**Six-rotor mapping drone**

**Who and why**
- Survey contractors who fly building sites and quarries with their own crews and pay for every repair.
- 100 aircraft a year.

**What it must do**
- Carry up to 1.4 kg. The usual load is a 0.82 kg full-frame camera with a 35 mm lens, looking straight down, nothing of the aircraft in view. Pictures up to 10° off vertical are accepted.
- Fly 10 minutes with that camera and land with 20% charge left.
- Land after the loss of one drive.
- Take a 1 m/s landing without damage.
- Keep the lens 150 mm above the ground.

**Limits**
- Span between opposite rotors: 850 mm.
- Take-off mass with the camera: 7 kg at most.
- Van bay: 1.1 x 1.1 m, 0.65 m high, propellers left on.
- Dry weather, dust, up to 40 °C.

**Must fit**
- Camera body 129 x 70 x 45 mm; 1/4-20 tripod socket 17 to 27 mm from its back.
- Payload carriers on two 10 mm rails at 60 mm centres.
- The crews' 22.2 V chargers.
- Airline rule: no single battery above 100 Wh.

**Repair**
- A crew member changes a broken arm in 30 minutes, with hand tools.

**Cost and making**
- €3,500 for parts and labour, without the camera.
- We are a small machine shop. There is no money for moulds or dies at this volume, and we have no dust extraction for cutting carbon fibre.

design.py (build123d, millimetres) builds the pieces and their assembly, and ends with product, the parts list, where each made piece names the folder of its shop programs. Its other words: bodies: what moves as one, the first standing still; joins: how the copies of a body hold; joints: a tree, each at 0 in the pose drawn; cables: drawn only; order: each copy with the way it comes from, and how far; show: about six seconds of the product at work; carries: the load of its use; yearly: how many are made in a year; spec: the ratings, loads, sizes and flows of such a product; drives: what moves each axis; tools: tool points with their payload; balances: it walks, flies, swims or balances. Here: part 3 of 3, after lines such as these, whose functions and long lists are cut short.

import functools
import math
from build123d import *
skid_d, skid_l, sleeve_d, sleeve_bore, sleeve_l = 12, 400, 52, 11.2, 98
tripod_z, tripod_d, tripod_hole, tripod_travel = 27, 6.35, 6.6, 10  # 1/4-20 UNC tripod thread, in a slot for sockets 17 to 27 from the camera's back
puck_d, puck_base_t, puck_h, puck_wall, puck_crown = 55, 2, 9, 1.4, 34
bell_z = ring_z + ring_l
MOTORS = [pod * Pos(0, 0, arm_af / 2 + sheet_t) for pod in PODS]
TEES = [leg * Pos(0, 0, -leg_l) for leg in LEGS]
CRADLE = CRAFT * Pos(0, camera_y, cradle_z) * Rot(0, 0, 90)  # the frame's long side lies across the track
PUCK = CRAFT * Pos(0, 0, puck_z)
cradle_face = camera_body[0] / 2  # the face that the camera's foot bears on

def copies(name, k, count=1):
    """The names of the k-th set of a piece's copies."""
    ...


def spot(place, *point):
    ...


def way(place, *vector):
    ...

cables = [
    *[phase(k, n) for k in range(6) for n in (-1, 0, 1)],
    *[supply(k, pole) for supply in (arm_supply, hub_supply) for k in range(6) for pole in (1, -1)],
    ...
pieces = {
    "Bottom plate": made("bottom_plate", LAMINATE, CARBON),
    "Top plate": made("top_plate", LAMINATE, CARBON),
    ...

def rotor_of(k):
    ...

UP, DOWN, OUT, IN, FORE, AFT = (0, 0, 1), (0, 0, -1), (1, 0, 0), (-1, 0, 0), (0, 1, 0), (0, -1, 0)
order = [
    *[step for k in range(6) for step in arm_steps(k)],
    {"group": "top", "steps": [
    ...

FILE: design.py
# Screws in tapped metal take threadlocker; bolts end in locknuts, and stand two pitches or more out of them.
joins = [
    *[[f"{a}-{k + 1}", f"{b}-{k + 1}", how] for k in range(6) for a, b, how in (
        ("Arm bush", "Arm tube", "glue"), ("Lead sleeve", "Motor base", "press"), ("Phase plug", "Speed controller", "press"), ("Arm plug", "Arm socket", "press"),
        ("Root plug", "Root socket", "press"),
        ("Pod insert", "Pod housing", "press"),  # knurled, and melted in
        ("Speed controller", "Pod cover", "glue"))],  # adhesive tape
    *[[c, "Flight controller-1", "press"] for c in copies("Signal plug", 0, 6)],
    *[[f"Main plug-{n}", f"Main socket-{n}", "press"] for n in (1, 2)],
    *[[c, "Distribution board-1", "solder"] for c in copies("Arm socket", 0, 6)],
    *[[c, f"Skid-{k + 1}", "press"] for k in range(2) for name in ("Skid sleeve", "Skid cap") for c in copies(name, k, 2)],
    *[[f"Grommet-{n + 1}", f"Rail-{n // 2 + 1}", "press"] for n in range(4)],
    *[[f"Rail collar-{n + 1}", f"Rail-{n // 2 + 1}", "clamp"] for n in range(4)],
    *[[f"Rail clip-{n + 1}", f"Rail-{n % 2 + 1}", "clamp"] for n in range(6)],
    *[[a, b, "glue"] for a, b in (
        ("Mast rod-1", "Mast foot-1"), ("Mast cap-1", "Mast rod-1"), ("Battery pad-1", "Battery tray-1"), ("Lower pad-1", "Lower tray-1"),
        ("Camera pad-1", "Camera cradle-1"), ("Camera pad-2", "Camera cradle-1"))],
    *[[a, b, "glue"] for a, b in (  # adhesive tape, which peels off for a change
        ("Puck base-1", "Mast cap-1"), ("Satellite receiver-1", "Puck base-1"), ("Flight controller-1", "Controller plate-1"), ("Receiver-1", "Top plate-1"),
        ("Buzzer-1", "Top plate-1"), ("Status lamp-1", "Deck-1"), ("Telemetry radio-1", "Bottom plate-1"))],
    ["Battery strap-1", "Battery-1", "tie"], *[[f"Battery strap-{n}", "Lower battery-1", "tie"] for n in (2, 3)],  # hook and loop, drawn tight round pack and tray
]


def spin(*turns):
    """All six rotors at so many turns, each in its own sense."""
    return {f"rotor {k + 1}": (-1) ** k * 360 * turns[k % len(turns)] for k in range(6)}


full_thrust, landing, end_landing, payload = 21.5, 250, 90, 14  # newtons: a rotor at the current limit, a leg in a landing at 1 m/s, one sleeve at 3 g, the payload at rest

product = {
    "name": "Mapping hexacopter, 850 mm span",
    "yearly": 100,
    "pieces": pieces,
    "bodies": {"frame": ["Bottom plate-1"], **{f"rotor {k + 1}": rotor_of(k) for k in range(6)}},
    "joins": joins,
    "joints": [{"name": f"rotor {k + 1}", "type": "hinge", "on": "frame", "moves": f"rotor {k + 1}", "at": spot(MOTORS[k], 0, 0, bell_z / 2), "axis": way(MOTORS[k], *UP)} for k in range(6)],
    "drives": [{"joint": f"rotor {k + 1}", "by": [f"Stator-{k + 1}", f"Bell-{k + 1}"], "rated": 0.41, "peak": 0.5, "speed": 6500 * 6} for k in range(6)],  # 0.025 N m an ampere
    "tools": [{"on": "Camera cradle-1", "at": spot(CRADLE, 0, 0, -tripod_z), "payload_kg": 1.4}],
    "balances": True,
    "cables": cables,
    "order": order,
    "carries": [{"on": ["Camera cradle-1"], "newtons": payload}],
    "show": [
        {"move": spin(2), "seconds": 1.5}, {"move": spin(8), "seconds": 1.5, "steady": True}, {"move": spin(13, 11), "seconds": 1, "steady": True},
        {"move": spin(16, 14, 16, 16, 18, 16), "seconds": 1, "steady": True}, {"move": spin(18, 16, 18, 18, 20, 18), "seconds": 1.5}],
    "spec": {
        "grams": 5200,
        "volts": 22.2,
        "mates": [["Motor base-1", "PCD 25"], ["Camera-1", "1/4-20"]],
        "loads": [{"on": "Motor plate-1", "newtons": full_thrust, "way": way(MOTORS[0], *UP), "at": spot(MOTORS[0], 0, 0, 0)},
                  {"on": "Skid-1", "newtons": landing, "way": list(UP), "at": spot(TEES[0], 0, 0, 0)},
                  {"on": "Skid-1", "newtons": end_landing, "way": list(UP), "at": spot(TEES[0], 0, (skid_l - sleeve_l) / 2, 0)},
                  {"on": "Camera cradle-1", "newtons": 3 * payload, "way": list(DOWN), "at": spot(CRADLE, cradle_face, 0, -tripod_z)},
                  {"on": "Puck cover-1", "newtons": 10, "way": list(OUT), "at": spot(PUCK, 0, 0, puck_h / 2)}],  # the puck's weight at 20 g
    },
}
